Visit note: regional public health laboratory service

They run PCR tests in about forty hospitals and buy by open tender. Setting up reactions by hand costs them staff time and causes mix-ups. They want a covered benchtop pipetting robot with one air-displacement channel. We should plan for 300 machines a year.

What they need:
- Volumes from 1 to 200 µL: 1 µL within 10%, 200 µL within 2%, shown by weighing.
- 96 reactions, each with a fresh tip, in under 40 minutes.
- Six places for ANSI/SLAS plates or racks (127.76 x 85.48 mm).
- Places for eight 1.5 mL, eight 2 mL and sixteen 0.2 mL reagent tubes, and for four 1.5 mL tubes and one 5 mL tube for mixes. The holders must lift out for cleaning.
- Their own conductive 200 µL tips: 5 mm mouth, seated by a 25 N push, then up to 15 N to pull off. The machine must find the liquid's surface with them. Used tips must drop into the bin on its left.
- A bench space 600 mm wide, not counting the bin, and 700 mm deep with the plugs in, against a wall, under a shelf 900 mm above the bench. The cover must open fully there.
- At most 25 kg, their lifting rule.
- 230 V through an IEC C14 inlet, at most 250 W. RS-232 on a nine-pin D connector.
- The cover opens with one hand, at most 20 N, and stays up. Nothing may be driven while it is open. The tender asks for IEC 61010-1.
- Rooms at 15 to 30 °C, surfaces wiped with 70% ethanol, no air blown across open tubes.
- Hospital technicians replace wearing parts on site with hand tools.

# The design

**What the work asks of the axes**

Six plates in two rows of three, with the tube holders on the left, need about 320 mm of travel across the machine and 250 mm front to back. I give 333 and 268 mm, and 100 mm of height. The outermost wells of a 96-well plate lie at x = 44.5 and 290.5 mm. The hub reaches 35 to 303.

Forty minutes for 96 reactions is 25 s each. Four moves of about 1.3 s, eight vertical strokes of at most 1 s and 2.7 s of piston travel make about 16 s. That sets 300 mm/s across, 100 mm/s vertically and 12 mm/s at the piston.

The largest process force is the tip: 25 N to seat it, 15 N to strip it.

**An arm from the rear wall**

A moving deck would keep the head simple, but it adds its own 268 mm of travel to the depth: 587 + 268 = 855 mm on a 700 mm bench. A bridge on two rails is stiffer, but puts a rail between the user and the plates. I choose one arm, carried on a size 20 profile rail behind the housing's front wall.

The arm is an aluminium box section, 80 x 40 x 4 mm. Its rail lies inside on the right wall, and the head reaches out through a slot on the left. The tube's own bending is negligible: 25 N at 303 mm gives about 0.005 mm. Twist matters more, because the pipette hangs 72 mm from the tube's middle and the slot opens the section. Taken as fully open, J = 188 x 4³/3 = 4,010 mm⁴, and the section turns about a line some 110 mm from the pipette, so the tip gives way by about 0.9 mm under 25 N. The closed ends of the slot reduce that. It happens while a tip is seated or stripped, and tilts the hub by about half a degree; whether tips still seat straight and tight in the front bays is to be tested.

The arm and head load the X carriage with about 9 N m. Across a rail 20 mm wide that is a pair of 450 N, against a rating of 17.8 kN.

**Motors against loads**

I count on four tenths of each stepper's holding torque.
- X: 0.48 N m over a 17.2 mm pulley radius gives 28 N. Moving 3.9 kg at 2 m/s² takes 8 N plus friction.
- Y: 0.168 N m over 6.37 mm gives 26 N, for 1.7 kg.
- Z: the same 26 N. The pipette weighs 5.5 N, which leaves 20 N to strip a tip and 31 N to seat one.
- Piston: about 95 N through its lead screw at reduced current, against at most 32 N from its spring plus the seal's drag.

For Z I weighed a screw against a belt. A 2 mm lead would hold the pipette without power, but needs 3,000 rpm for 100 mm/s, where a small stepper has little torque left. An 8 mm lead runs at 750 rpm but does not hold reliably. The belt needs 150 rpm. Its price is that the pipette sinks when the power is off. A relay is to short the motor's coils and slow it, but isn't in the circuit yet; a transit screw locks it for carriage.

**One piston for 1 and 200 µL**

A 4 mm piston has 12.6 mm² of area, so 20 mm of stroke moves 251 µL. On a 0.8 mm lead one full step is 0.004 mm, or 0.05 µL: 5% of the smallest dose. A 6 mm piston would step 0.11 µL, more than the whole 10% allowance. A 3 mm piston needs 28 mm of stroke, and the motor already stands within 3 mm of the head cover's roof at the top of travel.

The ground stainless piston runs in a PTFE sleeve that an O-ring presses onto it. A spring of 15 to 32 N keeps the brass nut on one flank of its screw and clamps the sleeve in place. The barrel is acetal, which insulates the stainless hub. A bronze contact on the hub can therefore use the conductive tip as the liquid sensor, through a screened lead to a small board in the head.

**Tips off, and out to the left**

The hub runs sideways into a slot 5.8 mm wide in a fixed plate and rises; the plate holds the tip back. Z does the work, so the ejector needs no motor. The tip falls through a 40 mm square tube sloping at 30° out of the left side.

**Plates and tubes**

Milled rails part the six bays, each 86 mm wide for an 85.48 mm plate. Bronze leaf springs press each plate against the middle rail. The two tube blocks lift off two pins each, one of them off centre, so each block fits only one way round.

**A cover that is also the stop**

A front door would leave a roof over the rear plates. I hinge the whole front box at the top rear edge, which frees three sides and needs no room behind. Fully open it stands 777 mm above the bench.

The lid weighs about 5 kg, with its centre of mass about 228 mm from the hinge: 11.2 N m. Two 150 N gas struts push with about 170 N each when the shut lid compresses them, and at a 26 mm lever give 8.8 N m. The rest keeps it shut, and takes about 6 N to lift at the front. Fully open, their lever is 15 mm, and they hold the lid up with an estimated 1.5 N m to spare. If one loses its gas, the other's 2.25 N m cannot carry the 3 N m that the lid needs, and it falls on the user's arms. Before release the lid must get a stay that latches by itself at full opening and holds it alone; closing then takes a release by hand. Its place beside the struts, its latch and its strength against the lid's 3 N m and a push by hand have still to be worked out; the model lacks it. The lid's panes are 6 mm polycarbonate, since acrylic crazes under ethanol. The top one is screwed down; the upright ones hang on tongues of the frame in elastic glue.

A magnet in the lid holds a changeover reed under the deck. Opening the lid drops a relay that cuts 24 V from X, Y and the piston, and gates off Z's steps while leaving its holding current. The processor has no part in it.

**Making 300 a year**

That number does not carry moulds for covers this size. Skirt, housing and chassis are 1.2 mm aluminium, laser cut and folded, with open reliefs at the corners. In steel they would weigh 2.8 kg more and put the machine at about 26.9 kg; the price is that they dent more easily. The deck is 5 mm aluminium plate. Most structural pieces are milled from plate or sawn from flat bar; the pipette's round parts are turned. The frame's bars are milled out between their screws, which saves 1.2 kg; with whole bars the machine would come to 25.3 kg. Each side bar has a pocket 12 mm deep and keeps 79% of its stiffness: if one took the 25 N at 303 mm alone, it would give by about 0.04 mm. The front and rear bars have two windows each and hardly bend, since the feet stand close to their ends. The lid's rails and posts need rebates and tongues along their whole length. They use about 500 m a year, enough for two extrusion dies.

Motors, rails, belts, struts, supply and sensors are bought in trade sizes.

**Leads and heat**

One 8 mm cable serves the head. It runs back along the arm and rolls in a level loop behind the beam. The pipette's three leads hang in a loop of their own. A folded hood shuts in the mains terminals. Slots cool the rear, without a fan.

**Assembly and service**

The bar frame takes the deck, then the X axis, built on the bench. Arm, head and pipette follow, each set by dowels or a reference edge. The electrics are wired on the open chassis before the housing goes over. The lid comes last. A hatch in the rear wall reaches the controller. The Y belt changes through the arm's open end.

**Check against the brief**

- Volume range: met, 251 µL of stroke. Accuracy: to be tested by weighing.
- 96 reactions: about 26 minutes by calculation, before any homing at tip changes; to be tested.
- Plates and tubes: met, all within the hub's reach.
- Tips: met by calculation, 31 N to seat and 20 N to strip; the hub's cone, 4.2 to 5.3 mm across, takes the 5 mm mouth. Straight, tight seating in the front bays and surface sensing: to be tested. Discharge to the left: by gravity, to be tested with wet tips.
- Space: met. 533 mm wide over chute and struts, 587 mm deep over the inlet's switch, leaving 113 mm for plugs; 777 mm high when open.
- Mass: not shown yet. Frame 15.0, arm 2.2, head 1.1, pipette 0.6, lid 5.0 and struts 0.2 make 24.1 kg, which leaves 0.9 kg for leads, paint, glue, the lid's stay and Z's brake; these must be added up before release. I keep 25 kg as the specified figure, since the masses of stay and brake aren't known; the machine with both must weigh 25 kg or less on the scales.
- Power: met. The 150 W supply draws about 180 W at 85% efficiency. Inlet and serial connector: met.
- Cover: opening force met by calculation, about 6 N. Staying up: an estimated 1.5 N m in hand, to be tested with cold and aged struts; missed when one strut is empty, and to be tested so with the stay. Nothing driven when open: provided for in the circuit, to be tested. IEC 61010-1: to be tested.
- Ethanol: to be tested, above all on the side panes, which the struts bend by an estimated 7.5 MPa. No blown air: met; the rear's temperature at 30 °C is to be tested.
- Service with hand tools: to be tested with a technician.

Besides the lid's missing stay, two risks stay open. The steppers run without encoders, so a lost step shows only at the next homing, and by then liquid may be in the wrong well: X and Y must be homed at every tip change, for which the cycle leaves about 9 s, or get encoders. Without power the pipette sinks onto whatever stands below, at an estimated 10 mm/s with its coils shorted and faster without, so it must be parked over a clear place or locked. A power cut can catch it anywhere, so Z needs a brake that holds without power; the model has none yet.

Trade-offs I accept: there is no separate stop button; the lid does that job. X and Y have no transit lock of their own and rely on a support in the crate.

design.py (build123d, millimetres) builds the pieces and their assembly, and ends with product, the parts list, where each made piece names the folder of its shop programs. Its other words: bodies: what moves as one, the first standing still; joins: how the copies of a body hold; joints: a tree, each at 0 in the pose drawn; stops: copies that meet at the end of a range; loops: pins that close a linkage; couples: gears, screws, belts and cables; springs: their two ends; cables: drawn only; order: each copy with the way it comes from, and how far; show: about six seconds of the product at work; in_place: wound, tied or threaded where it sits; yearly: how many are made in a year; spec: the ratings, loads, sizes and flows of such a product; drives: what moves each axis; tools: tool points with their payload. Part 1 of 4:

FILE: design.py
"""CAS-1200: a benchtop pipetting robot with one air-displacement channel.

+x is the machine's front, +y its right, z the height above the bench; x = 0 is the housing's front wall."""
import math
from typing import NamedTuple

from build123d import *


UP, DOWN, FRONT, BACK, RIGHT, LEFT = (0, 0, 1), (0, 0, -1), (1, 0, 0), (-1, 0, 0), (0, 1, 0), (0, -1, 0)
CUT = Mode.SUBTRACT
ON_BASE = (Align.CENTER, Align.CENTER, Align.MIN)


def about(middle, size):
    return (middle - size / 2, middle + size / 2)


def row(middle, pitch, count):
    return [middle + (k - (count - 1) / 2) * pitch for k in range(count)]


def sites(facing, points):
    """A place at each point, with its z axis toward `facing`."""
    return [Location(Plane(point, x_dir=RIGHT if facing[0] else FRONT, z_dir=facing)) for point in points]


def mirrored(points):
    return [(x, -y, z) for x, y, z in points]


class Room(NamedTuple):
    """The room that a piece takes in its link. The piece's origin is the middle of its underside."""
    x: tuple
    y: tuple
    z: tuple

    @property
    def at(self):
        return Pos(sum(self.x) / 2, sum(self.y) / 2, self.z[0])

    @property
    def size(self):
        return tuple(high - low for low, high in self)

    def mirrored(self):
        return Room(self.x, (-self.y[1], -self.y[0]), self.z)


class Screws:
    """Like screws that do one job: the points where their heads bear, by the way that the heads face."""

    def __init__(self, name, standard, d, length, points, link="frame"):
        self.name, self.standard, self.d, self.length, self.points, self.link = name, standard, d, length, points, link
        self.places = [place for facing in points for place in sites(facing, points[facing])]
        self.copies = [f"{name}-{k + 1}" for k in range(len(self.places))]
        SCREW_SETS.append(self)

    def placed(self):
        screw = make_screw(self.standard, self.d, self.length)
        return [LINKS[self.link] * place * screw for place in self.places]

    def steps(self, further=2):
        """One step of the assembly for each way that the heads face."""
        facings = [facing for facing in self.points for _ in self.points[facing]]
        return [put([c for c, f in zip(self.copies, facings) if f == facing], facing, self.length + further) for facing in self.points]


def both_sides(points):
    return {LEFT: mirrored(points), RIGHT: points}


class Motor(NamedTuple):
    """A stepper with a NEMA flange."""
    side: float
    length: float
    holes: float
    hole: float
    pilot: float
    pilot_h: float
    shaft: float
    shaft_l: float


class Guide(NamedTuple):
    """A profile rail and its ball carriage."""
    w: float
    h: float
    waist: float
    screw: float
    sink: float
    top: float
    gap: float
    block_w: float
    block_l: float
    steel_l: float
    along: float
    across: float
    thread: float
    deep: float


class Belt(NamedTuple):
    """A toothed belt between two equal wheels; back and land are measured from its pitch line."""
    pitch: float
    w: float
    back: float
    land: float
    tooth: float
    teeth: int
    flange: float
    hub: float
    jaw_l: float
    jaw_t: float

    @property
    def r(self):
        return self.teeth * self.pitch / (2 * math.pi)


# ---------------------------------------------------------------- standard sizes
SCREW_SETS = []
CAP, BUTTON, SUNK, GRUB = "ISO4762", "ISO7380", "ISO10642", "ISO4026"
LOW, KNURLED = "extra low head", "knurled head"
PITCH = {2: 0.4, 3: 0.5, 4: 0.7, 5: 0.8, 6: 1}
CLEARANCE = {2: 2.4, 3: 3.4, 4: 4.5, 5: 5.5, 6: 6.6}
COUNTERBORE = {3: 6.5, 4: 8, 5: 10}
HEADS = {CAP: {2: (3.8, 2, 1.5), 3: (5.5, 3, 2.5), 4: (7, 4, 3), 5: (8.5, 5, 4)},  # diameter, height, key
         BUTTON: {3: (5.7, 1.65, 2), 4: (7.6, 2.2, 2.5), 5: (9.5, 2.75, 3)},
         SUNK: {3: (6.72, 1.86, 2), 4: (8.96, 2.48, 2.5)},
         GRUB: {3: (3, 0, 1.5), 4: (4, 0, 2)}, LOW: {2: (4, 0.6, 1.3)}, KNURLED: {3: (8.5, 5, 2.5)}}
NUTS = {4: (7, 3.2), 6: (10, 5.2)}  # across flats, height
WASHERS = {4: (4.3, 9, 0.8), 5: (5.3, 10, 1), 6: (6.4, 12, 1.6)}  # bore, outside, thickness
LARGE_WASHER = (4.3, 12, 1)
CLINCH = {3: (4.2, 6.3, 1.5), 4: (5.4, 7.9, 2)}  # hole, body, height
FIT, LEAD_IN = 0.02, 0.4  # reamed over or under size; chamfer at a seat's mouth
PLAY, TUBE_PLAY, SHEET_PLAY = 0.1, 0.25, 0.5  # a side: between machined faces, in a tube as drawn, and at folded or welded work
SHEET, BEND_R, RELIEF, SEAM_GAP = 1.2, 1.2, 0.6, 0.4  # the covers' sheet
FOLD = SHEET + BEND_R
EDGE_BREAK = 0.3  # the cut edges of deck and covers are chamfered or brushed round before they are coated
NEMA17_LONG = Motor(42.3, 40, 31, 3, 22, 2, 5, 24)
NEMA17_SCREW = NEMA17_LONG._replace(length=34, shaft_l=35)
NEMA23 = Motor(56.4, 56, 47.14, 5.1, 38.1, 1.6, 6.35, 21)
NEMA23_FLANGE, SHAFT_FLAT = 5, 0.5
RAIL_20 = Guide(20, 17.5, 14.6, 5, 8.5, 30, 4.6, 44, 77.5, 50.5, 36, 32, 5, 6)  # HGH20CA
RAIL_15 = Guide(15, 12.5, 12, 3, 4.5, 24, 4.5, 34, 40, 23, 0, 26, 4, 6)  # EGH15SA
RAIL_12 = Guide(12, 8, 10, 3, 4.5, 13, 3, 27, 45.4, 32.4, 20, 20, 3, 3.5)  # MGN12H
HTD3M = Belt(3, 9, 0.8, 0.38, 1.15, 36, 37.6, 20, 21, 5)
GT2 = Belt(2, 6, 0.38, 0.25, 0.7, 20, 16, 16, 14, 4)
HUB_L, JAW_REACH, JAW_PITCH, IDLER_SLEEVE = 7, 10.5, 7, 12  # pulley hub; jaw screws from the belt's middle, and apart
BEARING_625 = (5, 8.5, 16, 5)  # bore, inner ring, outside, width
SENSOR_D, SENSOR_PITCH, SENSOR_L, SENSOR_LONG, SENSOR_GAP = 5, 0.5, 25, 40, 0.8  # home sensors
BUFFER_D, X_BUFFER_L, Z_BUFFER_L, PAD_T = 10, 10, 8, 3  # rubber stops
CLIP_WALL, CLIP_REACH, CLIP_LEGS, TRUNK_D, BUNDLE_D = 1.2, 12, 2.6, 8, 5  # P-clips for the trunk, and for the pipette's three leads together
CLIP_RISE, BUNDLE_RISE = TRUNK_D / 2 + CLIP_WALL, BUNDLE_D / 2 + CLIP_WALL
LEAD_CLIP_RISE, TERMINAL_T, TERMINAL_END_AT = 3, 0.75, (17, 0, 2.15)  # stick-on clip for a thin lead; ring terminal

ARM_Y, ARM_ENDS = 70, (-153, 180)  # the arm's left face
HEAD_X, HEAD_ENDS = 190, (35, 303)  # the pipette's axis
HUB_Z, HUB_ENDS = 174, (111, 211)  # the hub's lower end
PISTON_UP, PISTON_STROKE = 2, 20
PIPETTE_Y = -52  # from the arm's left face
LID_OPEN = 94
LINKS = {"frame": Pos(), "lid": Pos(), "arm": Pos(0, ARM_Y, 0), "head": Pos(HEAD_X, ARM_Y, 0),
         "pipette": Pos(HEAD_X, ARM_Y + PIPETTE_Y, HUB_Z)}
ARM, HEAD, PIPETTE = LINKS["arm"], LINKS["head"], LINKS["pipette"]

# ---------------------------------------------------------------- base
HALF_W, FRONT_X, DECK_Z, STEP_Z = 245, 366, 90, 99
SKIRT = Room((-102, FRONT_X), (-HALF_W, HALF_W), (38.8, STEP_Z - SEAM_GAP))
SKIRT_RETURN, SKIRT_FLANGE = 20, 16
SKIRT_SEAM = FRONT_X - 10  # the right side is welded on and ground flush
DECK = Room((-85, FRONT_X - SHEET - SHEET_PLAY), about(0, 2 * (HALF_W - SHEET - SHEET_PLAY)), (85, DECK_Z))
SIDE_BAR = Room((-100.5, 363.5), (227.5, 242.5), (SKIRT.z[0] + SHEET, DECK.z[0]))  # the frame of bars
BETWEEN_BARS, BAR_Y, TIE_Z = (-SIDE_BAR.y[0], SIDE_BAR.y[0]), sum(SIDE_BAR.y) / 2, 75
FRONT_BAR = Room((323.5, SIDE_BAR.x[1]), BETWEEN_BARS, about(TIE_Z, 20))
MIDDLE_BAR_X, REAR_BAR_X = -14, -93
MIDDLE_BAR = Room(about(MIDDLE_BAR_X, 15), BETWEEN_BARS, FRONT_BAR.z)
REAR_BAR = Room(about(REAR_BAR_X, 15), BETWEEN_BARS, (39, STEP_Z))
BAR_SINK = 5.5
SIDE_POCKET, POCKET_DEEP = ((40, 318), (54, 79)), 12  # lightens a side bar from outside, between its screws
WINDOWS_Y, WINDOW_L, WINDOW_R, FRONT_WINDOW_X, REAR_WINDOW_Z = row(0, 185, 2), 165, 6, (329.5, 349.5), (49, 82)  # lighten the front and rear bars
BAR_SCREWS = Screws("Bar screw", CAP, 5, 20, both_sides([(x, SIDE_BAR.y[1] - BAR_SINK, z) for x, z in (
    (345, TIE_Z), (357, TIE_Z), (MIDDLE_BAR_X, TIE_Z), (REAR_BAR_X, 66), (REAR_BAR_X, 78))]))
DECK_SCREWS = Screws("Deck screw", SUNK, 4, 12, {UP: [(x, y, DECK_Z) for x in (28, 330) for y in (-BAR_Y, BAR_Y)]
                                                  + [(355, 0, DECK_Z)] + [(MIDDLE_BAR_X, y, DECK_Z) for y in row(0, 140, 2)]})
SKIRT_SCREWS = Screws("Skirt screw", BUTTON, 4, 10, {DOWN: [(x, y, SKIRT.z[0]) for x in row(150, 145, 3) for y in (-BAR_Y, BAR_Y)]})
FOOT_D, FOOT_H, SOLE_D, SOLE_T, FRONT_FOOT_X, FOOT_Y = 55, 20, 52, 2, 334, 214
FOOT_TOP, STEM_D, STEM_Z, FRONT_STEM, REAR_STEM, SPACER_D = SOLE_T + FOOT_H, 6, 10, 70, 45, 20  # the stems are of class 8.8
FOOT_ROUNDS, FOOT_THREAD = (1, 1.5), FOOT_TOP - STEM_Z + 2  # lower and upper edge; depth of the thread
FRONT_FEET = [(FRONT_FOOT_X, y) for y in (-FOOT_Y, FOOT_Y)]
REAR_FEET = [(REAR_BAR_X, y) for y in (-FOOT_Y, FOOT_Y)]
GROMMET_AT, GROMMET_D = (-68, 150), 10
REED_AT, REED_D, REED_PITCH, REED_L = (350, 190), 8, 1.25, 30  # lid interlock under the deck
SILL = Room((0, 6), (-219.5, 234), (DECK_Z, 108))
SILL_SCREWS = Screws("Sill screw", CAP, 3, 12, {DOWN: [(sum(SILL.x) / 2, y, DECK.z[0]) for y in row(0, 180, 3)]})

# ---------------------------------------------------------------- deck: six bays for ANSI/SLAS 1-2004 plates, 127.76 x 85.48
BAY_X, BAY_PITCH, BAY_W, ROW_PITCH = 167.5, 91.5, 86, 136.5
DECK_RAIL_L, DECK_RAIL_W, DECK_RAIL_H, STOP_H, END_W, PIP_W, STOP_R, LUG_L, LUG_H = 286, 6, 9, 11, 20, 14, 2.2, 16, 6
END_T = DECK_RAIL_L / 2 - BAY_PITCH - BAY_W / 2
STOPS_X = row(0, DECK_RAIL_L - END_T, 2) + row(0, BAY_PITCH, 2)
DECK_RAIL_SCREWS = Screws("Deck rail screw", CAP, 3, 12, {DOWN: [(BAY_X + x, y, DECK.z[0]) for y in row(0, ROW_PITCH, 3) for x in STOPS_X]})
LEAF_L, LEAF_W, LEAF_T, LEAF_TAB, LEAF_ANGLE, LEAF_R, LEAF_BEND_R, LEAF_NOTCH = 60, 8, 0.3, 8, 26, 45, 1, (36, 3)
LEAF_Y, LEAF_Z, LEAF_HOLE = ROW_PITCH - DECK_RAIL_W / 2, DECK_Z + DECK_RAIL_H / 2, 26.5
LEAF_SCREWS = Screws("Plate spring screw", LOW, 2, 5, {  # the heads leave 129.6 of the bay free, for plates to 128.26
    LEFT: [(x + LEAF_HOLE, LEAF_Y - LEAF_T, LEAF_Z) for x in row(BAY_X, BAY_PITCH, 3)],
    RIGHT: [(x - LEAF_HOLE, LEAF_T - LEAF_Y, LEAF_Z) for x in row(BAY_X, BAY_PITCH, 3)]})
RAIL_LUGS = [(x, 0, DECK_Z + DECK_RAIL_H + LUG_H) for x in row(BAY_X, BAY_PITCH, 3)]
THUMB_SCREW = Screws("Thumb screw", KNURLED, 3, 6, {UP: RAIL_LUGS[-1:]})  # fits any of the middle rail's lugs, and clamps a rack's holder there
BLOCK_Y, BLOCK_W, BLOCK_H, REAGENT_X, REAGENT_L, MIX_X, MIX_L = -178, 58, 25, 227.5, 167, 106, 62
WELL_PITCH, CONE_ROW, TUBE_ROW, STRIP_ROW, MIX_PITCH = 9, 19, -0.5, -20, (36, 34)
TUBE_HOLE, STRIP_HOLE, VIAL_HOLE = (11, 20), (6.2, 14), (16, 19)  # 2 mL, 200 uL and 5 mL tubes
CONE_SEAT = (5.5, 17, 22)  # centres the point of a 1.5 mL tube: diameter, from and to what depth
BLOCK_PIN, BLOCK_PIN_IN, BLOCK_PIN_ASIDE = (4, 10), 6, 6  # a block lifts off two pins; the front one stands aside, so it fits one way only


def block_pins(length):
    return list(zip(row(0, length - 2 * BLOCK_PIN_IN, 2), (0, BLOCK_PIN_ASIDE)))


BLOCK_PINS = [(middle + x, BLOCK_Y + y) for middle, length in ((REAGENT_X, REAGENT_L), (MIX_X, MIX_L)) for x, y in block_pins(length)]
KEY = Room((137.5, 143.5), about(BLOCK_Y, 24), (DECK_Z, 106))
KEY_SCREWS = Screws("Key screw", CAP, 3, 12, {DOWN: [(sum(KEY.x) / 2, y, DECK.z[0]) for y in row(BLOCK_Y, 12, 2)]})

# ---------------------------------------------------------------- tip ejector and chute
PANEL, PANEL_R = Room((1, 113), (-HALF_W, -220), (DECK_Z, 150)), 5
PANEL_SCREWS = Screws("Panel screw", CAP, 3, 12, {DOWN: [(x, -224, DECK.z[0]) for x in (12, 100)]})
CHUTE_X, CHUTE_MOUTH, CHUTE_SLOPE, CHUTE_W, CHUTE_WALL, CHUTE_R, CHUTE_L = 49.5, (-258.5, 107.7), 30, 40, 2, 5, 100
CHUTE = Pos(CHUTE_X, *CHUTE_MOUTH) * Rot(CHUTE_SLOPE, 0, 0)
TOWER = Room(about(CHUTE_X, CHUTE_W), (-225, -198), (138, 211))
TOWER_W, TOWER_WALL, TOWER_PLATE, TOWER_SHOULDER, TOWER_R, TOWER_WINDOW_Z, CHEEK_Y = 25, 3, (206, 209), 157, 5.2, 176, -215
EJECTOR_Y, EJECTOR_SLOT, EJECTOR_MOUTH = -206, 5.8, 11
TOWER_SCREWS = Screws("Tower screw", BUTTON, 3, 6, {BACK: [(TOWER.x[0], -208, 143)], FRONT: [(TOWER.x[1], -208, 143)]})

# ---------------------------------------------------------------- housing and chassis
HOUSING = Room((-214, 0), (-HALF_W, HALF_W), (STEP_Z, 298))
OPENING_Z, FRONT_STRIP, REAR_FLANGE, REAR_STRIP_Z = 250, 15, 25, 116
VENT_X, VENT_Z, VENT_PITCH, VENTS, VENT = -158, 255, 10, 8, (60, 3)
LAMP_AT, LAMP_D, LAMP_LEGS = (-SHEET, -217, 275), 3, 2.5
UPRIGHT = Room((-80, -SHEET), about(BAR_Y, 10), (DECK_Z, HOUSING.z[1] - SHEET))  # carries the beam and the lid's hinge
UPRIGHT_SCREWS = Screws("Upright screw", CAP, 5, 55, {DOWN: [(x, y, SIDE_BAR.z[0] + 6) for x in (-68, -28) for y in (-BAR_Y, BAR_Y)]})
HOUSING_SCREWS = Screws("Housing screw", BUTTON, 4, 10, {FRONT: [(0, y, z) for y in (-BAR_Y, BAR_Y) for z in (170, 240)]})
ROOF_SCREWS = Screws("Roof screw", BUTTON, 4, 10, {UP: [(-45.5, y, HOUSING.z[1]) for y in (-BAR_Y, BAR_Y)]})  # in line with the uprights
CHASSIS = Room((HOUSING.x[0] - SHEET, REAR_BAR.x[0]), (-242, 242), (84, 294))  # is fixed and wired before the housing goes over it
REAR_SCREWS = Screws("Rear screw", BUTTON, 4, 6, {BACK: [(CHASSIS.x[0], y, z) for y in row(0, 464, 2) for z in (130, 255)]})
CHASSIS_LIP, CHASSIS_FLANGE, FLOOR_Z, WALL_X = 15, 440, STEP_Z + SHEET, CHASSIS.x[0] + SHEET
REAR_VENT_Y, REAR_VENT_Z, REAR_VENTS = 50, 150, 14
CHASSIS_SCREWS = Screws("Chassis screw", BUTTON, 4, 8, {BACK: [(CHASSIS.x[1] - SHEET, y, 90) for y in row(0, 150, 3)]})
SUPPLY_AT, SUPPLY_SIZE, SUPPLY_HOLES, TERMINAL_PITCH, TERMINAL_END = (-155, 60), (97, 159, 30), (77, 117), 9.5, 17
SUPPLY_SCREWS = Screws("Supply screw", BUTTON, 3, 4, {DOWN: [(x, y, STEP_Z) for x in row(SUPPLY_AT[0], SUPPLY_HOLES[0], 2)
                                                             for y in row(SUPPLY_AT[1], SUPPLY_HOLES[1], 2)]})
INLET_AT, INLET_CUT, INLET_HOLES, INLET_T = (CHASSIS.x[0], 185, 160), (27.5, 47.5), 40, 3  # IEC 60320 C14
INLET_SCREWS = Screws("Inlet screw", SUNK, 3, 8, {BACK: [(INLET_AT[0] - INLET_T, y, INLET_AT[2]) for y in row(INLET_AT[1], INLET_HOLES, 2)]})
SERIAL_AT, SERIAL_CUT, SERIAL_HOLES = (WALL_X, 5, 200), (19.4, 11), 25  # DE-9 socket, IEC 60807
EARTH_AT, BOND_AT, HOUSING_STUD_AT, STUD_L = (-180, 210, STEP_Z), (-140, 190, STEP_Z), (HOUSING.x[0], 150, 285), 12
HATCH_Y, HATCH_Z, HATCH_LAP = (-212, -30), (121, 254), (6, 16)  # the controller and all its plugs are reached through it
SERVICE_COVER = Room((CHASSIS.x[0] - SHEET, CHASSIS.x[0]), (HATCH_Y[0] - HATCH_LAP[0], HATCH_Y[1] + HATCH_LAP[0]), (HATCH_Z[0] - HATCH_LAP[1], HATCH_Z[1] + HATCH_LAP[1]))
SERVICE_SCREWS = Screws("Service cover screw", BUTTON, 4, 6, {BACK: [(SERVICE_COVER.x[0], y, z) for y in row(sum(HATCH_Y) / 2, 158, 2)
                                                                     for z in row(sum(HATCH_Z) / 2, SERVICE_COVER.size[2] - HATCH_LAP[1], 2)]})
GUARD = Room((WALL_X + SHEET_PLAY, -112), (123, 218), (FLOOR_Z, 192))  # shuts in the inlet, the mains leads and the supply's terminals
GUARD_FOOT, GUARD_SILL, GUARD_NOTCH = 18, 127, (-124, 10, 143)  # the notch lets the 24 V leads out: x, width, top
GUARD_STUDS = [(x, GUARD.y[1] + GUARD_FOOT / 2, STEP_Z) for x in (-185, -125)]
BOARD_T, BOARD_R, BOARD_HOLE, BOARD_RISE = 1.6, 2, 3.2, 10
CONTROLLER_AT, CONTROLLER_SIZE, CONTROLLER_HOLES = (-155, -125), (100, 160), (90, 150)
CONTROLLER = Pos(*CONTROLLER_AT, STEP_Z + BOARD_RISE)
CONTROLLER_POSTS = [(x, y) for x in row(CONTROLLER_AT[0], CONTROLLER_HOLES[0], 2) for y in row(CONTROLLER_AT[1], CONTROLLER_HOLES[1], 2)]
CONTROLLER_SCREWS = Screws("Controller screw", CAP, 3, 8, {UP: [(x, y, STEP_Z + BOARD_RISE + BOARD_T) for x, y in CONTROLLER_POSTS]})
PLUG_PITCH, PLUG_W, PLUG_H = 2, 4.5, 8  # JST PH
POWER_AT, POWER_PITCH, POWER_W, POWER_H, POWER_HOLE, POWER_PINS_Y = (30, 73), 3.96, 8.5, 16.5, 1.7, 73.55  # JST VH
POWER = CONTROLLER * Pos(*POWER_AT, BOARD_T)
CONTROLLER_PLUGS = {"Trunk": (14, -12, 73, 0), "X motor": (4, 44, 58, 90), "Y motor": (4, 44, -58, 90),
                    "X sensor": (3, 28, -73, 0), "Y sensor": (3, 16, -73, 0), "Lid": (5, 2, -73, 0), "Lamp": (2, -11, -73, 0),
                    "Serial": (6, -28, -73, 0)}  # ways, x, y, turn; each kind of lead has its own number of ways

# ---------------------------------------------------------------- X axis
BEAM = Room((-52, -42), (-UPRIGHT.y[0], UPRIGHT.y[0]), (106, 214))
BEAM_X, BEAM_FACE = sum(BEAM.x) / 2, BEAM.x[1]
BEAM_SCREWS = Screws("Beam screw", BUTTON, 5, 20, both_sides([(BEAM_X, UPRIGHT.y[1], z) for z in (128, 202)]))
BEAM_PIN = (4, 16)
BEAM_PINS = [(BEAM_X, BEAM.y[1], z) for z in (152, 185)]
X_RAIL_Z, X_RAIL_L, X_RAIL_HOLES, X_BLOCK_Y = 190, 458, row(0, 60, 8), 2
X_RAIL_SCREWS = Screws("X rail screw", CAP, 5, 18, {FRONT: [(BEAM_FACE + RAIL_20.h - RAIL_20.sink, y, X_RAIL_Z) for y in X_RAIL_HOLES]})
X_RAIL_PIN, X_RAIL_PIN_UP = (4, 12), 4  # the rail is pushed up against two pins
X_RAIL_PINS = sites(FRONT, [(BEAM_FACE, y, X_RAIL_Z + (RAIL_20.w + X_RAIL_PIN[0]) / 2) for y in row(0, 360, 2)])
X_BELT_X, X_BELT_Z, X_SPAN, X_CLAMP_Y = -35.5, 140.5, 390, -13.5
X_DRIVE = Location(Plane((X_BELT_X, X_SPAN / 2, X_BELT_Z), x_dir=LEFT, z_dir=BACK))
X_MOTOR_SCREWS = Screws("X motor screw", CAP, 4, 14, {BACK: [(BEAM.x[0] - NEMA23_FLANGE, y, z) for y in row(X_SPAN / 2, NEMA23.holes, 2)
                                                             for z in row(X_BELT_Z, NEMA23.holes, 2)]})
X_IDLER_Y, X_LOCK_Y, X_IDLER_W, TAKE_UP = -X_SPAN / 2, -169, 12, 3
X_IDLER_RIB = 0.8  # thinner than the washer between the inner rings, so the axle draws on those alone
X_AXLE = Screws("X idler axle", CAP, 5, 30, {FRONT: [(BEAM_FACE + X_IDLER_W, X_IDLER_Y, X_BELT_Z)]})
X_LOCK = Screws("X tension screw", CAP, 5, 20, {FRONT: [(BEAM_FACE + WASHERS[5][2], X_LOCK_Y, X_BELT_Z)]})
TENSIONER = Room((BEAM.x[0] - 8, BEAM.x[0]), (X_IDLER_Y - 10, X_LOCK_Y + 10), about(X_BELT_Z, 20))
X_SENSOR_AT = (BEAM_FACE + RAIL_20.gap - SENSOR_GAP, 201, 206)
X_STOP_AT, X_STOP_PILLAR = (-6.5, UPRIGHT.y[0], X_RAIL_Z), 30  # buffers on the uprights meet the carriage plate, the left one on a pillar

# ---------------------------------------------------------------- arm and Y axis; y from the arm's left face
TUBE, TUBE_WALL, TUBE_R = Room((0, 344), (0, 40), (167, 247)), 4, 4
TUBE_Y, TUBE_FAR, TUBE_ROOF = sum(TUBE.y) / 2, TUBE.y[1] - TUBE_WALL, TUBE.z[1] - TUBE_WALL
PLUG_Y, PLUG_Z = about(TUBE_Y, TUBE.size[1] - 2 * (TUBE_WALL + TUBE_PLAY)), (TUBE.z[0] + TUBE_WALL + TUBE_PLAY, TUBE_ROOF - TUBE_PLAY)
Y_RAIL_Z, Y_RAIL_X, Y_RAIL_L, Y_BLOCK_X = 193, 176, 316, 9
SLOT_X, SLOT_H, SLOT_R, TUBE_PORT = (17, 328), 36, 3, (70, 179, 12)
CARRIAGE = Room((BEAM_FACE + RAIL_20.top, 17), (-37, 40), (156, TUBE_ROOF))
BELT_PORT, CARRIAGE_SINK = (about(TUBE_Y, 20), 232), 5.5
CARRIAGE_PADS, CARRIAGE_PAD = row(X_BLOCK_Y, 42, 2), (3, 8, 4)  # they lie on the carriage's reference edge
CARRIAGE_SCREWS = Screws("Carriage screw", CAP, 5, 12, {FRONT: [(-CARRIAGE_SINK, y, z) for y in row(X_BLOCK_Y, RAIL_20.along, 2)
                                                               for z in row(X_RAIL_Z, RAIL_20.across, 2)]}, "arm")
ROOT_X, ROOT_Z = 8, (184, 210)
ROOT_SCREWS = Screws("Arm root screw", BUTTON, 4, 12, {LEFT: [(ROOT_X, TUBE.y[0] - WASHERS[4][2], z) for z in ROOT_Z],
                                                       RIGHT: [(ROOT_X, TUBE.y[1] + WASHERS[4][2], z) for z in ROOT_Z]}, "arm")
ROOT_PIN = (4, 10)  # the rail's wall lies flat on the spigot, and two dowels through it hold the arm level
ROOT_PINS = sites(RIGHT, [(ROOT_X, TUBE.y[1], z) for z in (177, 224)])
BELT_BLOCK = Room((-41, CARRIAGE.x[0]), about(X_CLAMP_Y, HTD3M.jaw_l), (X_BELT_Z + HTD3M.r + HTD3M.back, 167.5))
BELT_BLOCK_SCREWS = Screws("Belt block screw", CAP, 4, 12, {FRONT: [(-6, y, 163) for y in row(X_CLAMP_Y, 11, 2)]}, "arm")
X_JAW_SCREWS = Screws("X jaw screw", CAP, 3, 12, {DOWN: [(X_BELT_X + JAW_REACH, y, BELT_BLOCK.z[0] - HTD3M.jaw_t) for y in row(X_CLAMP_Y, JAW_PITCH, 2)]}, "arm")
Y_MOTOR_X, Y_IDLER_X, Y_BELT_Z = -37, 324, 237
Y_SPAN = Y_IDLER_X - Y_MOTOR_X
Y_DRIVE = Location(Plane((Y_MOTOR_X, TUBE_Y, Y_BELT_Z), x_dir=FRONT, z_dir=DOWN))
SHELF = Room((-72, 0), (-3, 43), (TUBE_ROOF, TUBE_ROOF + 5))
SHELF_SCREWS = Screws("Shelf screw", CAP, 4, 12, {UP: [(-6, y, SHELF.z[1]) for y in row(TUBE_Y, 30, 2)]}, "arm")
Y_MOTOR_SCREWS = Screws("Y motor screw", CAP, 3, 8, {DOWN: [(x, y, SHELF.z[0]) for x in row(Y_MOTOR_X, NEMA17_LONG.holes, 2)
                                                            for y in row(TUBE_Y, NEMA17_LONG.holes, 2)]}, "arm")
Y_RAIL_HOLES = row(-2, 60, 6)  # 2 to the rear, so that a driver reaches the last screw through the slot
Y_RAIL_SCREWS = Screws("Y rail screw", CAP, 3, 12, {LEFT: [(Y_RAIL_X + x, TUBE_FAR - RAIL_15.h + RAIL_15.sink, Y_RAIL_Z) for x in Y_RAIL_HOLES]}, "arm")
Y_AXLE = Screws("Y idler axle", CAP, 4, 20, {DOWN: [(Y_IDLER_X, TUBE_Y, TUBE_ROOF - IDLER_SLEEVE)]}, "arm")
ARM_CAP = Room((TUBE.x[1] - 9, TUBE.x[1] + 3), TUBE.y, TUBE.z)
FLUTES, FLUTE_PITCH, FLUTE, FLUTE_DEEP = 4, 8, (70, 4.4), 0.8
CAP_SCREWS = Screws("Arm cap screw", SUNK, 3, 10, {LEFT: [(339, TUBE.y[0], 209)], RIGHT: [(339, TUBE.y[1], 209)]}, "arm")
Y_SENSOR_AT, Y_MAGNET = (CARRIAGE.x[1] + 0.5, 9, 221), (5, 2)  # senses a magnet in the saddle
Y_PADS = ((CARRIAGE.x[1], 10.5, Y_RAIL_Z), (ARM_CAP.x[0], 18, Y_RAIL_Z))
SHELF_POST_AT, SHELF_POST_L = (-66, 8, SHELF.z[0]), 12  # carries the clip at which the cable's loop begins
CABLE_Y, CABLE_Z, LOOP_X = TUBE.y[1] + CLIP_RISE, SHELF.z[0] - SHELF_POST_L - CLIP_RISE, SHELF_POST_AT[0] - CLIP_REACH
CABLE_RUN_Z, ARM_CLIPS_X, LOOP_CLIP_Y = 184, (115, 30), 40
LOOP_STUD_AT = (CHASSIS.x[0], LOOP_CLIP_Y, CABLE_Z + CLIP_REACH)
CLIP_SCREWS = Screws("Arm clip screw", BUTTON, 3, 6, {RIGHT: [(x, TUBE.y[1] + CLIP_LEGS, z + CLIP_REACH) for x, z in zip(ARM_CLIPS_X, (CABLE_RUN_Z, CABLE_Z))],
                                                      DOWN: [(*SHELF_POST_AT[:2], SHELF.z[0] - SHELF_POST_L - CLIP_LEGS)]}, "arm")

# ---------------------------------------------------------------- head and Z axis; x from the pipette's axis
SPACER = Room((-15, 22), (-5, 5), about(Y_RAIL_Z, SLOT_H - 2))
Y_CLAMP_X, UPSTAND_L, Y_BELT_BACK, SADDLE_SINK = -5, 20, TUBE_Y - GT2.r - GT2.back, 4.2
SADDLE = Room(SPACER.x, (SPACER.y[1], 15), (173, 241.5))
SADDLE_RIB = (Y_RAIL_Z + RAIL_15.block_w / 2, 214)  # lies on the carriage's reference edge
HEAD_PIN, HEAD_PINS = (3, 20), ((17.5, 181), (-5.5, 206.5))  # they stand in the spacer and set the head plate plumb on the saddle
JAW_WINDOW = (about(HEAD_X + Y_CLAMP_X, 20), (211, 233))  # the belt's jaw and its driver go in through the arm's right wall
# In the crate a wooden support holds the arm by two screws in its floor; the rear one goes on into the saddle and holds the head
CRATE_SCREW, CRATE_X, CRATE_Y, CRATE_PITCH, CRATE_DEEP = 4, -3, 8.5, 40, 6
SADDLE_SCREWS = Screws("Saddle screw", CAP, 4, 8, {LEFT: [(Y_BLOCK_X, SADDLE.y[0] + SADDLE_SINK, z) for z in row(Y_RAIL_Z, RAIL_15.across, 2)]}, "head")
Y_JAW_SCREWS = Screws("Y jaw screw", CAP, 3, 10, {RIGHT: [(x, Y_BELT_BACK + GT2.jaw_t, Y_BELT_Z - JAW_REACH) for x in row(Y_CLAMP_X, JAW_PITCH, 2)]}, "head")
COVER, COVER_R = Room((-29, 50), (-80, 53), (163, 369)), 2.5
COVER_SILL, COVER_SLOPE_Y, COVER_STEP, COVER_WINDOW, COVER_NOTCH = 221, (-75, -14), 260, (34, 304), (24, 14)
PLATE = Room((COVER.x[0] + SHEET, COVER.x[1] - SHEET), (-13, SPACER.y[0]), (160, 338))
PLATE_FACE, PLATE_BACK, PLATE_Y, BESIDE_RAIL = *PLATE.y, sum(PLATE.y) / 2, -10.5
PLATE_SINK, MOTOR_SINK = 4.5, 3.3
PLATE_SCREWS = Screws("Head plate screw", CAP, 4, 20, {LEFT: [(x, PLATE_FACE + PLATE_SINK, Y_RAIL_Z + z) for x, z in (
    (BESIDE_RAIL, -7.5), (BESIDE_RAIL, 7.5), (16, 0))]}, "head")
COVER_SCREW_Z = 287.5
COVER_SCREWS = Screws("Head cover screw", BUTTON, 3, 8, {FRONT: [(COVER.x[1], PLATE_Y, z) for z in (177, COVER_SCREW_Z)]}, "head")
BACK_SCREW = Screws("Head back screw", BUTTON, 3, 8, {BACK: [(COVER.x[0], PLATE_Y, COVER_SCREW_Z)]}, "head")
HEAD_BACK = Room((COVER.x[0], PLATE.x[0]), (COVER.y[0] + SHEET + SHEET_PLAY, COVER.y[1] - SHEET - SHEET_PLAY), (COVER_SILL, COVER.z[1] - SHEET - SHEET_PLAY))
Z_RAIL_Z, Z_RAIL_L, Z_RAIL_HOLES, Z_BLOCK_H = 245.5, 155, row(0, 25, 6), 84  # the carriage's middle above the hub's end
Z_RAIL_SCREWS = Screws("Z rail screw", CAP, 3, 8, {LEFT: [(0, PLATE_FACE - RAIL_12.h + RAIL_12.sink, Z_RAIL_Z + z) for z in Z_RAIL_HOLES]}, "head")
Z_RAIL_PIN, Z_RAIL_PIN_UP = (3, 8), 2.5  # the rail is pushed against two pins
Z_RAIL_PINS = sites(LEFT, [(-(RAIL_12.w + Z_RAIL_PIN[0]) / 2, PLATE_FACE, z) for z in (177, 298)])
Z_BELT_X, Z_BELT_Y, Z_MOTOR_Z, Z_IDLER_Z = 26.5, PLATE_FACE - IDLER_SLEEVE / 2, 314, 174
Z_SPAN = Z_MOTOR_Z - Z_IDLER_Z
Z_DRIVE = Location(Plane((Z_BELT_X, Z_BELT_Y, Z_MOTOR_Z), x_dir=DOWN, z_dir=RIGHT))
Z_MOTOR_SCREWS = Screws("Z motor screw", CAP, 3, 8, {LEFT: [(x, PLATE_FACE + MOTOR_SINK, z) for x in row(Z_BELT_X, NEMA17_LONG.holes, 2)
                                                            for z in row(Z_MOTOR_Z, NEMA17_LONG.holes, 2)]}, "head")
Z_AXLE = Screws("Z idler axle", CAP, 4, 20, {LEFT: [(Z_BELT_X, PLATE_FACE - IDLER_SLEEVE, Z_IDLER_Z)]}, "head")
NUT_POCKET = (7.2, 14, 4)
Z_STOP_X, Z_STOPS_Z = -11.5, [end + Z_BLOCK_H + way * (RAIL_12.block_l + BUFFER_D) / 2 for end, way in zip(HUB_ENDS, (-1, 1))]
Z_STOP_SCREWS = Screws("Z stop screw", CAP, 3, 16, {LEFT: [(Z_STOP_X, PLATE_FACE - Z_BUFFER_L, z) for z in Z_STOPS_Z]}, "head")
Z_SENSOR_AT = (BESIDE_RAIL, PLATE_FACE - RAIL_12.gap + SENSOR_GAP, 308)
LEVEL_AT, LEVEL_SIZE, LEVEL_HOLES, LEVEL_RISE = (10.5, 274), (71, 26), 64, 6  # level sensor board
LEVEL = Location(Plane((LEVEL_AT[0], PLATE_BACK + LEVEL_RISE, LEVEL_AT[1]), x_dir=BACK, z_dir=RIGHT))
LEVEL_POSTS = [(x, PLATE_BACK, LEVEL_AT[1]) for x in row(LEVEL_AT[0], LEVEL_HOLES, 2)]
LEVEL_SCREWS = Screws("Level board screw", CAP, 3, 5, {RIGHT: [(x, y + LEVEL_RISE + BOARD_T, z) for x, y, z in LEVEL_POSTS]}, "head")
LEVEL_PLUGS = {"Head": (14, -12, -8, 0), "Z motor": (4, -22.5, 8, 0), "Piston motor": (5, -10, 8, 0), "Piston sensor": (3, 1.5, 8, 0),
               "Z sensor": (3, 11, 8, 0), "Hub": (2, 24, 8, 0)}
PILLAR_AT, PILLAR_L = (-1, PLATE_BACK, 296), 45  # carries the cable's clip
PILLAR_SCREW = Screws("Head clip screw", BUTTON, 4, 8, {RIGHT: [(PILLAR_AT[0], PLATE_BACK + PILLAR_L + CLIP_LEGS, PILLAR_AT[2])]}, "head")
LEADS_X = 36  # where the pipette's leads cross the head plate, in a clip
TOP_CLIP_SCREW = Screws("Top clip screw", BUTTON, 3, 6, {UP: [(LEADS_X - CLIP_REACH, PLATE_Y, PLATE.z[1] + CLIP_LEGS)]}, "head")

# ---------------------------------------------------------------- pipette
HUB_CONE, HUB_BORE, HUB_COLLAR, HUB_THREAD, HUB_TOP = (4.2, 5.3, 8), (1.5, 10, 2.1), (8, 15.2, 16.7), 4, 26.4  # the cone takes a 200 uL tip's mouth
CONTACT_T, CONTACT_W, CONTACT_H, CONTACT_R = 0.3, 3, 10, 0.8
BARREL_D, BARREL_Z, BARREL_THREAD, BARREL_NECK, BARREL_BORE = 18.5, (HUB_COLLAR[2] + CONTACT_T, 29, 43, 51), (12, 1), 10.8, 4.2
HUB_RING, HUB_GLAND, SEAL_RING, SEAL_GLAND, CHAMBER_Z = (4, 1), (5.6, 1.4), (5.5, 1.5), (8, 3), HUB_TOP
SEAL_FLANGE, SEAL_RELIEF = (BARREL_NECK - 2 * PLAY, 1), 0.6  # the spring clamps the sleeve's flange on the barrel's end; a chamfer keeps its nose free
RETAINER_Z = BARREL_Z[3] + SEAL_FLANGE[1]
RETAINER, RETAINER_PILOT = (4.6, 13.9, 1.5), (9.5, 2.5)  # the body's bore centres it, clear of the piston, and it centres the spring
PISTON_D, PISTON_L, PISTON_HEAD, PISTON_LOW = 4, 30, (5.5, 6), 27
SEAL_BORE = PISTON_D - 1.5 * FIT
SEAL_LEAD_L, SEAL_LEAD_ANGLE, SEAL_LEAD_ROUNDS = 0.9, 20, (0.2, 1)  # the O-ring's lead-ins, ISO 3601-2; radii at the sleeve's nose and at the cone's end
SEAL_LEAD = SEAL_LEAD_L * math.tan(math.radians(SEAL_LEAD_ANGLE))  # a side: more than the ring's squeeze
NUT_L, NUT_D, NUT_GUIDE, NUT_THREAD, NUT_PIN, NUT_PIN_DOWN, NUT_PIN_IN = 39, 8.5, 16, 10, (3, 8), 13, 3
NUT_Z, LEAD = PISTON_LOW + PISTON_L + PISTON_UP, PITCH[5]
SPRING_WIRE, SPRING_D, SPRING_COILS, SPRING_FREE = 1.1, 12, 11, 63  # 15 to 32 N, three times the seal's drag at least
SPRING_Z = (RETAINER_Z + RETAINER[2], NUT_Z + NUT_L - NUT_GUIDE)
BODY = Room(about(0, 28), (-14, PLATE_FACE - RAIL_12.top - PIPETTE_Y), (BARREL_Z[1], 116))
BODY_Z, BODY_FOOT, BODY_BORE, BODY_BORE_Z, BODY_RECESS = (32, 114), (25, 61, 67), 14, 44, (3, 69, 108)  # foot: width, and where it widens
BODY_PAD_Y, BODY_LIP = 19, (-16, 1.5)  # only the pad on the carriage is wide, so a driver passes to the motor's screws; its lip lies on the reference edge
BODY_SCREWS = Screws("Pipette screw", CAP, 3, 40, {LEFT: [(x, BODY.y[0] + BODY_RECESS[0], z) for x in row(0, RAIL_12.across, 2)
                                                          for z in row(Z_BLOCK_H, RAIL_12.along, 2)]}, "pipette")
MOTOR_PLATE = Room(about(0, 43), about(0, 43), (BODY_Z[1], 120))
MOTOR_PLATE_SCREWS = Screws("Motor plate screw", SUNK, 3, 12, {UP: [(x, 17, MOTOR_PLATE.z[1]) for x in row(0, 13, 2)]}, "pipette")
PISTON_MOTOR_SCREWS = Screws("Piston motor screw", CAP, 3, 10, {DOWN: [(x, y, MOTOR_PLATE.z[0]) for x in row(0, NEMA17_SCREW.holes, 2)
                                                                      for y in row(0, NEMA17_SCREW.holes, 2)]}, "pipette")
LEAD_CLIP_SCREW = Screws("Pipette clip screw", BUTTON, 3, 6, {FRONT: [(MOTOR_PLATE.x[1] + CLIP_LEGS, 0, sum(MOTOR_PLATE.z) / 2)]}, "pipette")
PISTON_SENSOR_AT = (BODY_BORE / 2 + 0.3, 0, 104)  # off in the lower two fifths of the stroke, and on in all the rest
# The transit screw is reached through the cover's notch. Screwed home, its tip stands in the head plate and holds the pipette up.
TRANSIT_D, TRANSIT_L, TRANSIT_OUT, TRANSIT_THREAD, TRANSIT_X, TRANSIT_Z = 3, 60, 8, 8, 10, 54
TRANSIT = sites(LEFT, [(TRANSIT_X, BODY.y[0], TRANSIT_Z)])[0]
Z_JAW_Y = Z_BELT_Y - JAW_REACH - PIPETTE_Y
Z_CLAMP = Room((BODY.x[1], Z_BELT_X - GT2.r - GT2.back), (Z_JAW_Y - 4, Z_JAW_Y + 15), about(Z_BLOCK_H, GT2.jaw_l))
Z_JAW_SCREWS = Screws("Z jaw screw", CAP, 3, 16, {FRONT: [(Z_CLAMP.x[1] + GT2.jaw_t, Z_JAW_Y, z) for z in row(Z_BLOCK_H, JAW_PITCH, 2)]}, "pipette")

# ---------------------------------------------------------------- lid
LID_X, LID_TOP, FRAME, FRAME_R, FRAME_WALL, FRAME_RIM, FRAME_LEDGE = 1, 395, 25, 4, 3, 8, 5
PANE, REAR_PANE_T, PANE_PLAY = 6, 4, 0.6  # polycarbonate; a strut bends its side pane by 7.5 MPa, of the 14 that it bears for good
# The upright panes hang by a groove on a tongue of the frame, which takes the struts' thrust. Lands set them off for a bead of elastic glue
BEAD, ROOT_LAND, TONGUE, TONGUE_H, GROOVE = 1.5, 2.5, (22, 24), 1.5, (3, 1.7)  # the tongue's flanks from the frame's outer edge; the groove's width and depth
LEDGE_Z = (LID_TOP - PANE - FRAME_LEDGE, LID_TOP - PANE)
PANE_Y, PANE_X, PANE_Z = HALF_W - FRAME_WALL, FRONT_X - FRAME_WALL, (DECK_Z + 1, LEDGE_Z[0] - PANE_PLAY)
GROOVE_Z = (LID_TOP - TONGUE[0] - GROOVE[0], LID_TOP - TONGUE[0])
SIDE_RAIL_L, FRONT_RAIL_L, POST_L = FRONT_X - FRAME - LID_X, 2 * (HALF_W - FRAME), LID_TOP - FRAME - DECK_Z
LID_RAILS = {"left": Pos(LID_X, -HALF_W, LID_TOP), "right": Pos(LID_X + SIDE_RAIL_L, HALF_W, LID_TOP) * Rot(0, 0, 180),
             "front": Pos(FRONT_X, -FRONT_RAIL_L / 2, LID_TOP) * Rot(0, 0, 90)}
LID_BAR = Room((LID_X, LID_X + FRAME), about(0, FRONT_RAIL_L), (377, LEDGE_Z[1]))
TOP_PANE = Room((LID_X, FRONT_X - FRAME_RIM - PANE_PLAY), about(0, 2 * (HALF_W - FRAME_RIM - PANE_PLAY)), (LEDGE_Z[1], LID_TOP))
FRONT_PANE = Room((PANE_X - PANE, PANE_X), about(0, 2 * (PANE_Y - 3.5)), PANE_Z)
SIDE_PANE = Room((4, FRONT_PANE.x[0] - PANE_PLAY), (PANE_Y - PANE, PANE_Y), PANE_Z)
REAR_PANE = Room(about(0.5, REAR_PANE_T), about(0, 480), (298.5, 374))
NOTCH_GAP, PANE_SCREW_IN, SIDE_SCREWS_X, CROSS_SCREWS_Y, BAR_SCREWS_X = 2, 14, row(183.5, 152, 2), row(0, 210, 3), 20
PANE_SCREWS = Screws("Top pane screw", BUTTON, 4, 12, {UP: [(x, y, LID_TOP + WASHERS[4][2]) for x, y in
                     [(x, y) for x in SIDE_SCREWS_X for y in about(0, 2 * (HALF_W - PANE_SCREW_IN))]
                     + [(x, y) for x in (BAR_SCREWS_X, FRONT_X - PANE_SCREW_IN) for y in CROSS_SCREWS_Y]]}, "lid")
PIVOT_X, PIVOT_Z, PIVOT_PIN, BUSH = -8, 383, (5, 24), (7, 10)  # bush: outside, length
PIVOT_SEAT, BUSH_SEAT = PIVOT_PIN[0] - 1.5 * FIT, BUSH[0] + FIT / 2  # pressed into 7 H7 the bush's bore is 5.02 to 5.07, on a pin of h6
LUG_Y, LUG_W, LUG_R, LUG_END, LUG_SINK = 230, 11, 5.5, 56, 1.2  # each lug turns in a slot of its bracket
HEEL_DROP, HEEL_LAND = 6, (5.5, 2.5)  # with the lid open, the lug's heel lies on the slot's floor, so far below and behind the pin
LUG_SCREWS = Screws("Lug screw", CAP, 4, 10, {DOWN: [(x, y, PIVOT_Z - LUG_R + LUG_SINK) for x in (36, 49) for y in (-LUG_Y, LUG_Y)]}, "lid")
BRACKET = Room((-41, REAR_PANE.x[0]), (220, HALF_W), (HOUSING.z[1], 388))
BRACKET_Y, BRACKET_HEEL, BRACKET_TOP_X = sum(BRACKET.y) / 2, 308, -13
BRACKET_POCKET, BRACKET_SEAT = (-18.5, 14), 310  # floor and width of a pocket in the back, from which two screws go through the roof into the upright
BRACKET_SCREWS = Screws("Bracket screw", CAP, 4, 20, {UP: [(x, y, BRACKET_SEAT) for x in (-35, -23) for y in (-BAR_Y, BAR_Y)]})
REAR_PANE_SCREWS = Screws("Rear pane screw", BUTTON, 4, 12, {FRONT: [(REAR_PANE.x[1], y, z) for y in (-BRACKET_Y, BRACKET_Y) for z in (309, 344)]})
MAGNET_BLOCK, MAGNET = Room((FRONT_X - FRAME, FRONT_PANE.x[0]), (169, SIDE_PANE.y[0] - PANE_PLAY), (PANE_Z[0], SILL.z[1])), (10, 4)

UPPER_BALL, LOWER_BALL, BALL_D, BALL_RISE, STUD_THREAD = (-12.5, 353), (136.5, 229), 10, 11, (6, 8)
STRUT_TUBE, STRUT_ROD, STRUT_BODY, STRUT_EXTENDED, SOCKET_D, SOCKET_SHANK = 15, 6, (23, 134), 245, 17, 12
SOCKET_L, SOCKET_CLIP, STRUT_NECK = 19, (7, 0.6), 9  # the spring clip over each socket: width, thickness
STRUT_WASHER, WASHER_RECESS = (6.4, 21, FRAME_WALL), (10, 1.5)
STRUT_BUSH = (9.8, PANE + WASHER_RECESS[1], STRUT_WASHER[1], 1.5)  # barrel and flange; the barrel meets the washer, so the stud draws on steel only
SPANNER_HOLES = (2.5, 15)  # in the flange, for a pin spanner: diameter, distance


def strut_length(opening):
    """From ball to ball, with the lid open by so many degrees."""
    x, z, turn = LOWER_BALL[0] - PIVOT_X, LOWER_BALL[1] - PIVOT_Z, math.radians(opening)
    return math.dist(UPPER_BALL, (PIVOT_X + x * math.cos(turn) - z * math.sin(turn), PIVOT_Z + x * math.sin(turn) + z * math.cos(turn)))


STRUT_L, STRUT_TRAVEL = strut_length(0), strut_length(LID_OPEN) - strut_length(0)
STRUT_WAY = ((LOWER_BALL[0] - UPPER_BALL[0]) / STRUT_L, 0, (LOWER_BALL[1] - UPPER_BALL[1]) / STRUT_L)
STRUTS = [Location(Plane((UPPER_BALL[0], side[1] * (HALF_W + BALL_RISE), UPPER_BALL[1]), x_dir=STRUT_WAY, z_dir=side)) for side in (LEFT, RIGHT)]


# ================================================================ features
def block(x, y, z, mode=Mode.ADD):
    """A box between two values of each coordinate."""
    with Locations((min(x), min(y), min(z))):
        Box(abs(x[1] - x[0]), abs(y[1] - y[0]), abs(z[1] - z[0]), align=Align.MIN, mode=mode)


def outline(*corners):
    """A sketch from corners (u, v), or (u, v, radius) where they are round."""
    with BuildSketch() as sketch:
        Polygon(*[corner[:2] for corner in corners], align=None)
        for u, v, radius in [corner for corner in corners if len(corner) == 3]:
            fillet(sketch.vertices().sort_by_distance((u, v, 0))[0], radius)
    return sketch.sketch


def rectangle(u, v, radius):
    return outline((u[0], v[0], radius), (u[1], v[0], radius), (u[1], v[1], radius), (u[0], v[1], radius))


def slots(centres, length, width, turn=0):
    with BuildSketch() as sketch:
        with Locations(*centres):
            SlotOverall(length, width, rotation=turn)
    return sketch.sketch


def folded(*corners, t=SHEET, r=BEND_R):
    """The section of a bent sheet from the corners of its middle line; a third number is that bend's inside radius."""
    points = [Vector(*corner[:2]) for corner in corners]
    ways = [(b - a).normalized() for a, b in zip(points, points[1:])]
    flanks = {1: [], -1: []}
    for corner, point, before, after in zip(corners, points, ways[:1] + ways, ways + ways[-1:]):
        mitre = Vector(-before.Y - after.Y, before.X + after.X) * (t / 2 / (1 + before.dot(after)))
        turn, inside = before.cross(after).Z, corner[2] if len(corner) == 3 else r
        for side, flank in flanks.items():
            radius = [inside if side * turn > 0 else inside + t] if turn else []
            flank.append((point.X + side * mitre.X, point.Y + side * mitre.Y, *radius))
    return outline(*flanks[1], *flanks[-1][::-1])


def prism(axis, span, sketch, mode=Mode.ADD):
    """A sketch extruded between two values along an axis; it is drawn in (y, z), (x, z) or (x, y)."""
    plane, way = {"X": (Plane.YZ.offset(min(span)), FRONT), "Y": (Plane.XZ.offset(-min(span)), RIGHT), "Z": (Plane.XY.offset(min(span)), UP)}[axis]
    extrude(plane * sketch, amount=abs(span[1] - span[0]), dir=way, mode=mode)


def spin(*corners):
    """A half section (radius, z) revolved about z."""
    revolve(Plane.XZ * outline(*corners), axis=Axis.Z)


def holes(places, *steps):
    """Round holes down from each place: (diameter, depth) after (diameter, depth)."""
    with BuildPart() as drill:
        spin((0, -steps[0][1]), *[(d / 2, -depth) for d, depth in steps], (0, -steps[-1][1]))
    with Locations(*places):
        add(drill.part, mode=CUT)


def drilled(places, d, depth):
    holes(places, (d, 0), (d, depth))


def seats(places, d, depth):
    """Fitting holes with a lead-in."""
    holes(places, (d + 2 * LEAD_IN, 0), (d, LEAD_IN), (d, depth))


def threads(places, d, depth):
    """Blind tapped holes; the tap drill goes two pitches deeper."""
    core = d - PITCH[d]
    holes(places, (d, 0), (d, depth), (core, depth), (core, depth + 2 * PITCH[d]))


def passed(screws, sunk=0):
    """Clearance holes for a set of screws, with counterbores so deep, or the countersinks of their heads."""
    d = CLEARANCE[screws.d]
    if screws.standard == SUNK:
        head = HEADS[SUNK][screws.d][0]
        holes(screws.places, (head, 0), (d, (head - d) / 2), (d, screws.length))
    elif sunk:
        holes(screws.places, (COUNTERBORE[screws.d], -sunk), (COUNTERBORE[screws.d], 0), (d, 0), (d, screws.length))
    else:
        drilled(screws.places, d, screws.length)


def tapped(screws, through=False):
    """Tapped holes for a set of screws: through, or a pitch and a half past their tips."""
    if through:
        drilled(screws.places, screws.d, screws.length + 6)
    else:
        threads(screws.places, screws.d, screws.length + math.ceil(3 * PITCH[screws.d]) / 2)


def own(builder, at):
    """The piece about its own origin, which lies at `at` in its link."""
    with BuildPart() as piece:
        add(at.inverse() * builder.part)
    return piece.part


# ================================================================ base
def skirt_strip(side, end, *onward):
    """One side of the skirt with its return and its flange, which ends at x = end; the wall goes on round more corners."""
    (rear, front), (low, top), mid = SKIRT.x, SKIRT.z, HALF_W - SHEET / 2
    corner = low + FOLD + RELIEF  # open reliefs at the lower corners
    with BuildPart() as strip:
        prism("Z", (corner, top), folded((rear + SHEET / 2, side * (HALF_W - SKIRT_RETURN)), (rear + SHEET / 2, side * mid), *onward))
        prism("X", (rear + FOLD + RELIEF, end), folded((side * mid, corner), (side * mid, low + SHEET / 2), (side * (HALF_W - SKIRT_FLANGE), low + SHEET / 2)))
        block((0, front), SKIRT.y, (DECK_Z, top), CUT)
        passed(SKIRT_SCREWS)
    return strip.part


def make_skirt():
    mid, edge, low = HALF_W - SHEET / 2, FOLD + RELIEF, SKIRT.z[0]
    with BuildPart() as skirt:
        add(skirt_strip(-1, FRONT_X - edge, (FRONT_X - SHEET / 2, -mid), (FRONT_X - SHEET / 2, mid), (SKIRT_SEAM, mid)))
        block((FRONT_X - SHEET, FRONT_X), about(0, 2 * (HALF_W - edge)), (low, low + edge))
        block((SKIRT_SEAM, FRONT_X - edge), (HALF_W - SHEET, HALF_W), (low, low + edge))
    return own(skirt, SKIRT.at)


def make_skirt_side():
    with BuildPart() as side:
        add(skirt_strip(1, SKIRT_SEAM, (SKIRT_SEAM, HALF_W - SHEET / 2)))
    return own(side, SKIRT.at)


def make_deck():
    with BuildPart() as deck:
        prism("Z", DECK.z, rectangle(DECK.x, DECK.y, 2))
        for screws in (DECK_SCREWS, UPRIGHT_SCREWS, SILL_SCREWS, DECK_RAIL_SCREWS, KEY_SCREWS, PANEL_SCREWS):
            passed(screws)
        seats(sites(UP, [(*at, DECK_Z) for at in BLOCK_PINS]), BLOCK_PIN[0] - FIT, DECK.size[2])
        drilled([Pos(*GROMMET_AT, DECK_Z)], GROMMET_D, DECK.size[2])
    return own(deck, DECK.at)


def side_bar(room):
    with BuildPart() as bar:
        block(*room)
        prism("Y", [math.copysign(y, room.y[0]) for y in (SIDE_BAR.y[1] - POCKET_DEEP, SIDE_BAR.y[1])], rectangle(*SIDE_POCKET, WINDOW_R), CUT)
        passed(BAR_SCREWS, BAR_SINK)
        passed(UPRIGHT_SCREWS, UPRIGHT_SCREWS.places[0].position.Z - room.z[0])
        tapped(DECK_SCREWS)
        tapped(SKIRT_SCREWS)
    return own(bar, room.at)


def make_left_bar():
    return side_bar(SIDE_BAR.mirrored())


def make_right_bar():
    return side_bar(SIDE_BAR)


def make_front_bar():
    with BuildPart() as bar:
        block(*FRONT_BAR)
        for y in WINDOWS_Y:
            prism("Z", FRONT_BAR.z, rectangle(FRONT_WINDOW_X, about(y, WINDOW_L), WINDOW_R), CUT)
        tapped(BAR_SCREWS)
        tapped(DECK_SCREWS)
        drilled([Pos(*at, FRONT_BAR.z[1]) for at in FRONT_FEET], STEM_D, FRONT_BAR.size[2])
        drilled([Pos(*REED_AT, FRONT_BAR.z[1])], REED_D, FRONT_BAR.size[2])
    return own(bar, FRONT_BAR.at)


def make_middle_bar():
    with BuildPart() as bar:
        block(*MIDDLE_BAR)
        tapped(BAR_SCREWS)
        tapped(DECK_SCREWS)
    return own(bar, MIDDLE_BAR.at)


def make_rear_bar():
    with BuildPart() as bar:
        block(*REAR_BAR)
        for y in WINDOWS_Y:
            prism("X", REAR_BAR.x, rectangle(about(y, WINDOW_L), REAR_WINDOW_Z, WINDOW_R), CUT)
        tapped(BAR_SCREWS)
        tapped(CHASSIS_SCREWS)
        threads(sites(DOWN, [(*at, REAR_BAR.z[0]) for at in REAR_FEET]), STEM_D, STEM_Z + REAR_STEM + 2 - REAR_BAR.z[0])
    return own(bar, REAR_BAR.at)


def make_foot():
    with BuildPart() as foot:
        spin((0, 0), (FOOT_D / 2, 0, FOOT_ROUNDS[0]), (FOOT_D / 2, FOOT_H, FOOT_ROUNDS[1]), (0, FOOT_H))
        threads([Pos(0, 0, FOOT_H)], STEM_D, FOOT_THREAD)
    return foot.part


def make_sole():
    with BuildPart() as sole:
        Cylinder(SOLE_D / 2, SOLE_T, align=ON_BASE)
    return sole.part


def ring(bore, outside, height):
    with BuildPart() as piece:
        Cylinder(outside / 2, height, align=ON_BASE)
        Hole(bore / 2)
    return piece.part


def make_foot_spacer():
    return ring(CLEARANCE[STEM_D], SPACER_D, REAR_BAR.z[0] - FOOT_TOP)


def make_sill():
    with BuildPart() as sill:
        block(*SILL)
        tapped(SILL_SCREWS)
    return own(sill, SILL.at)
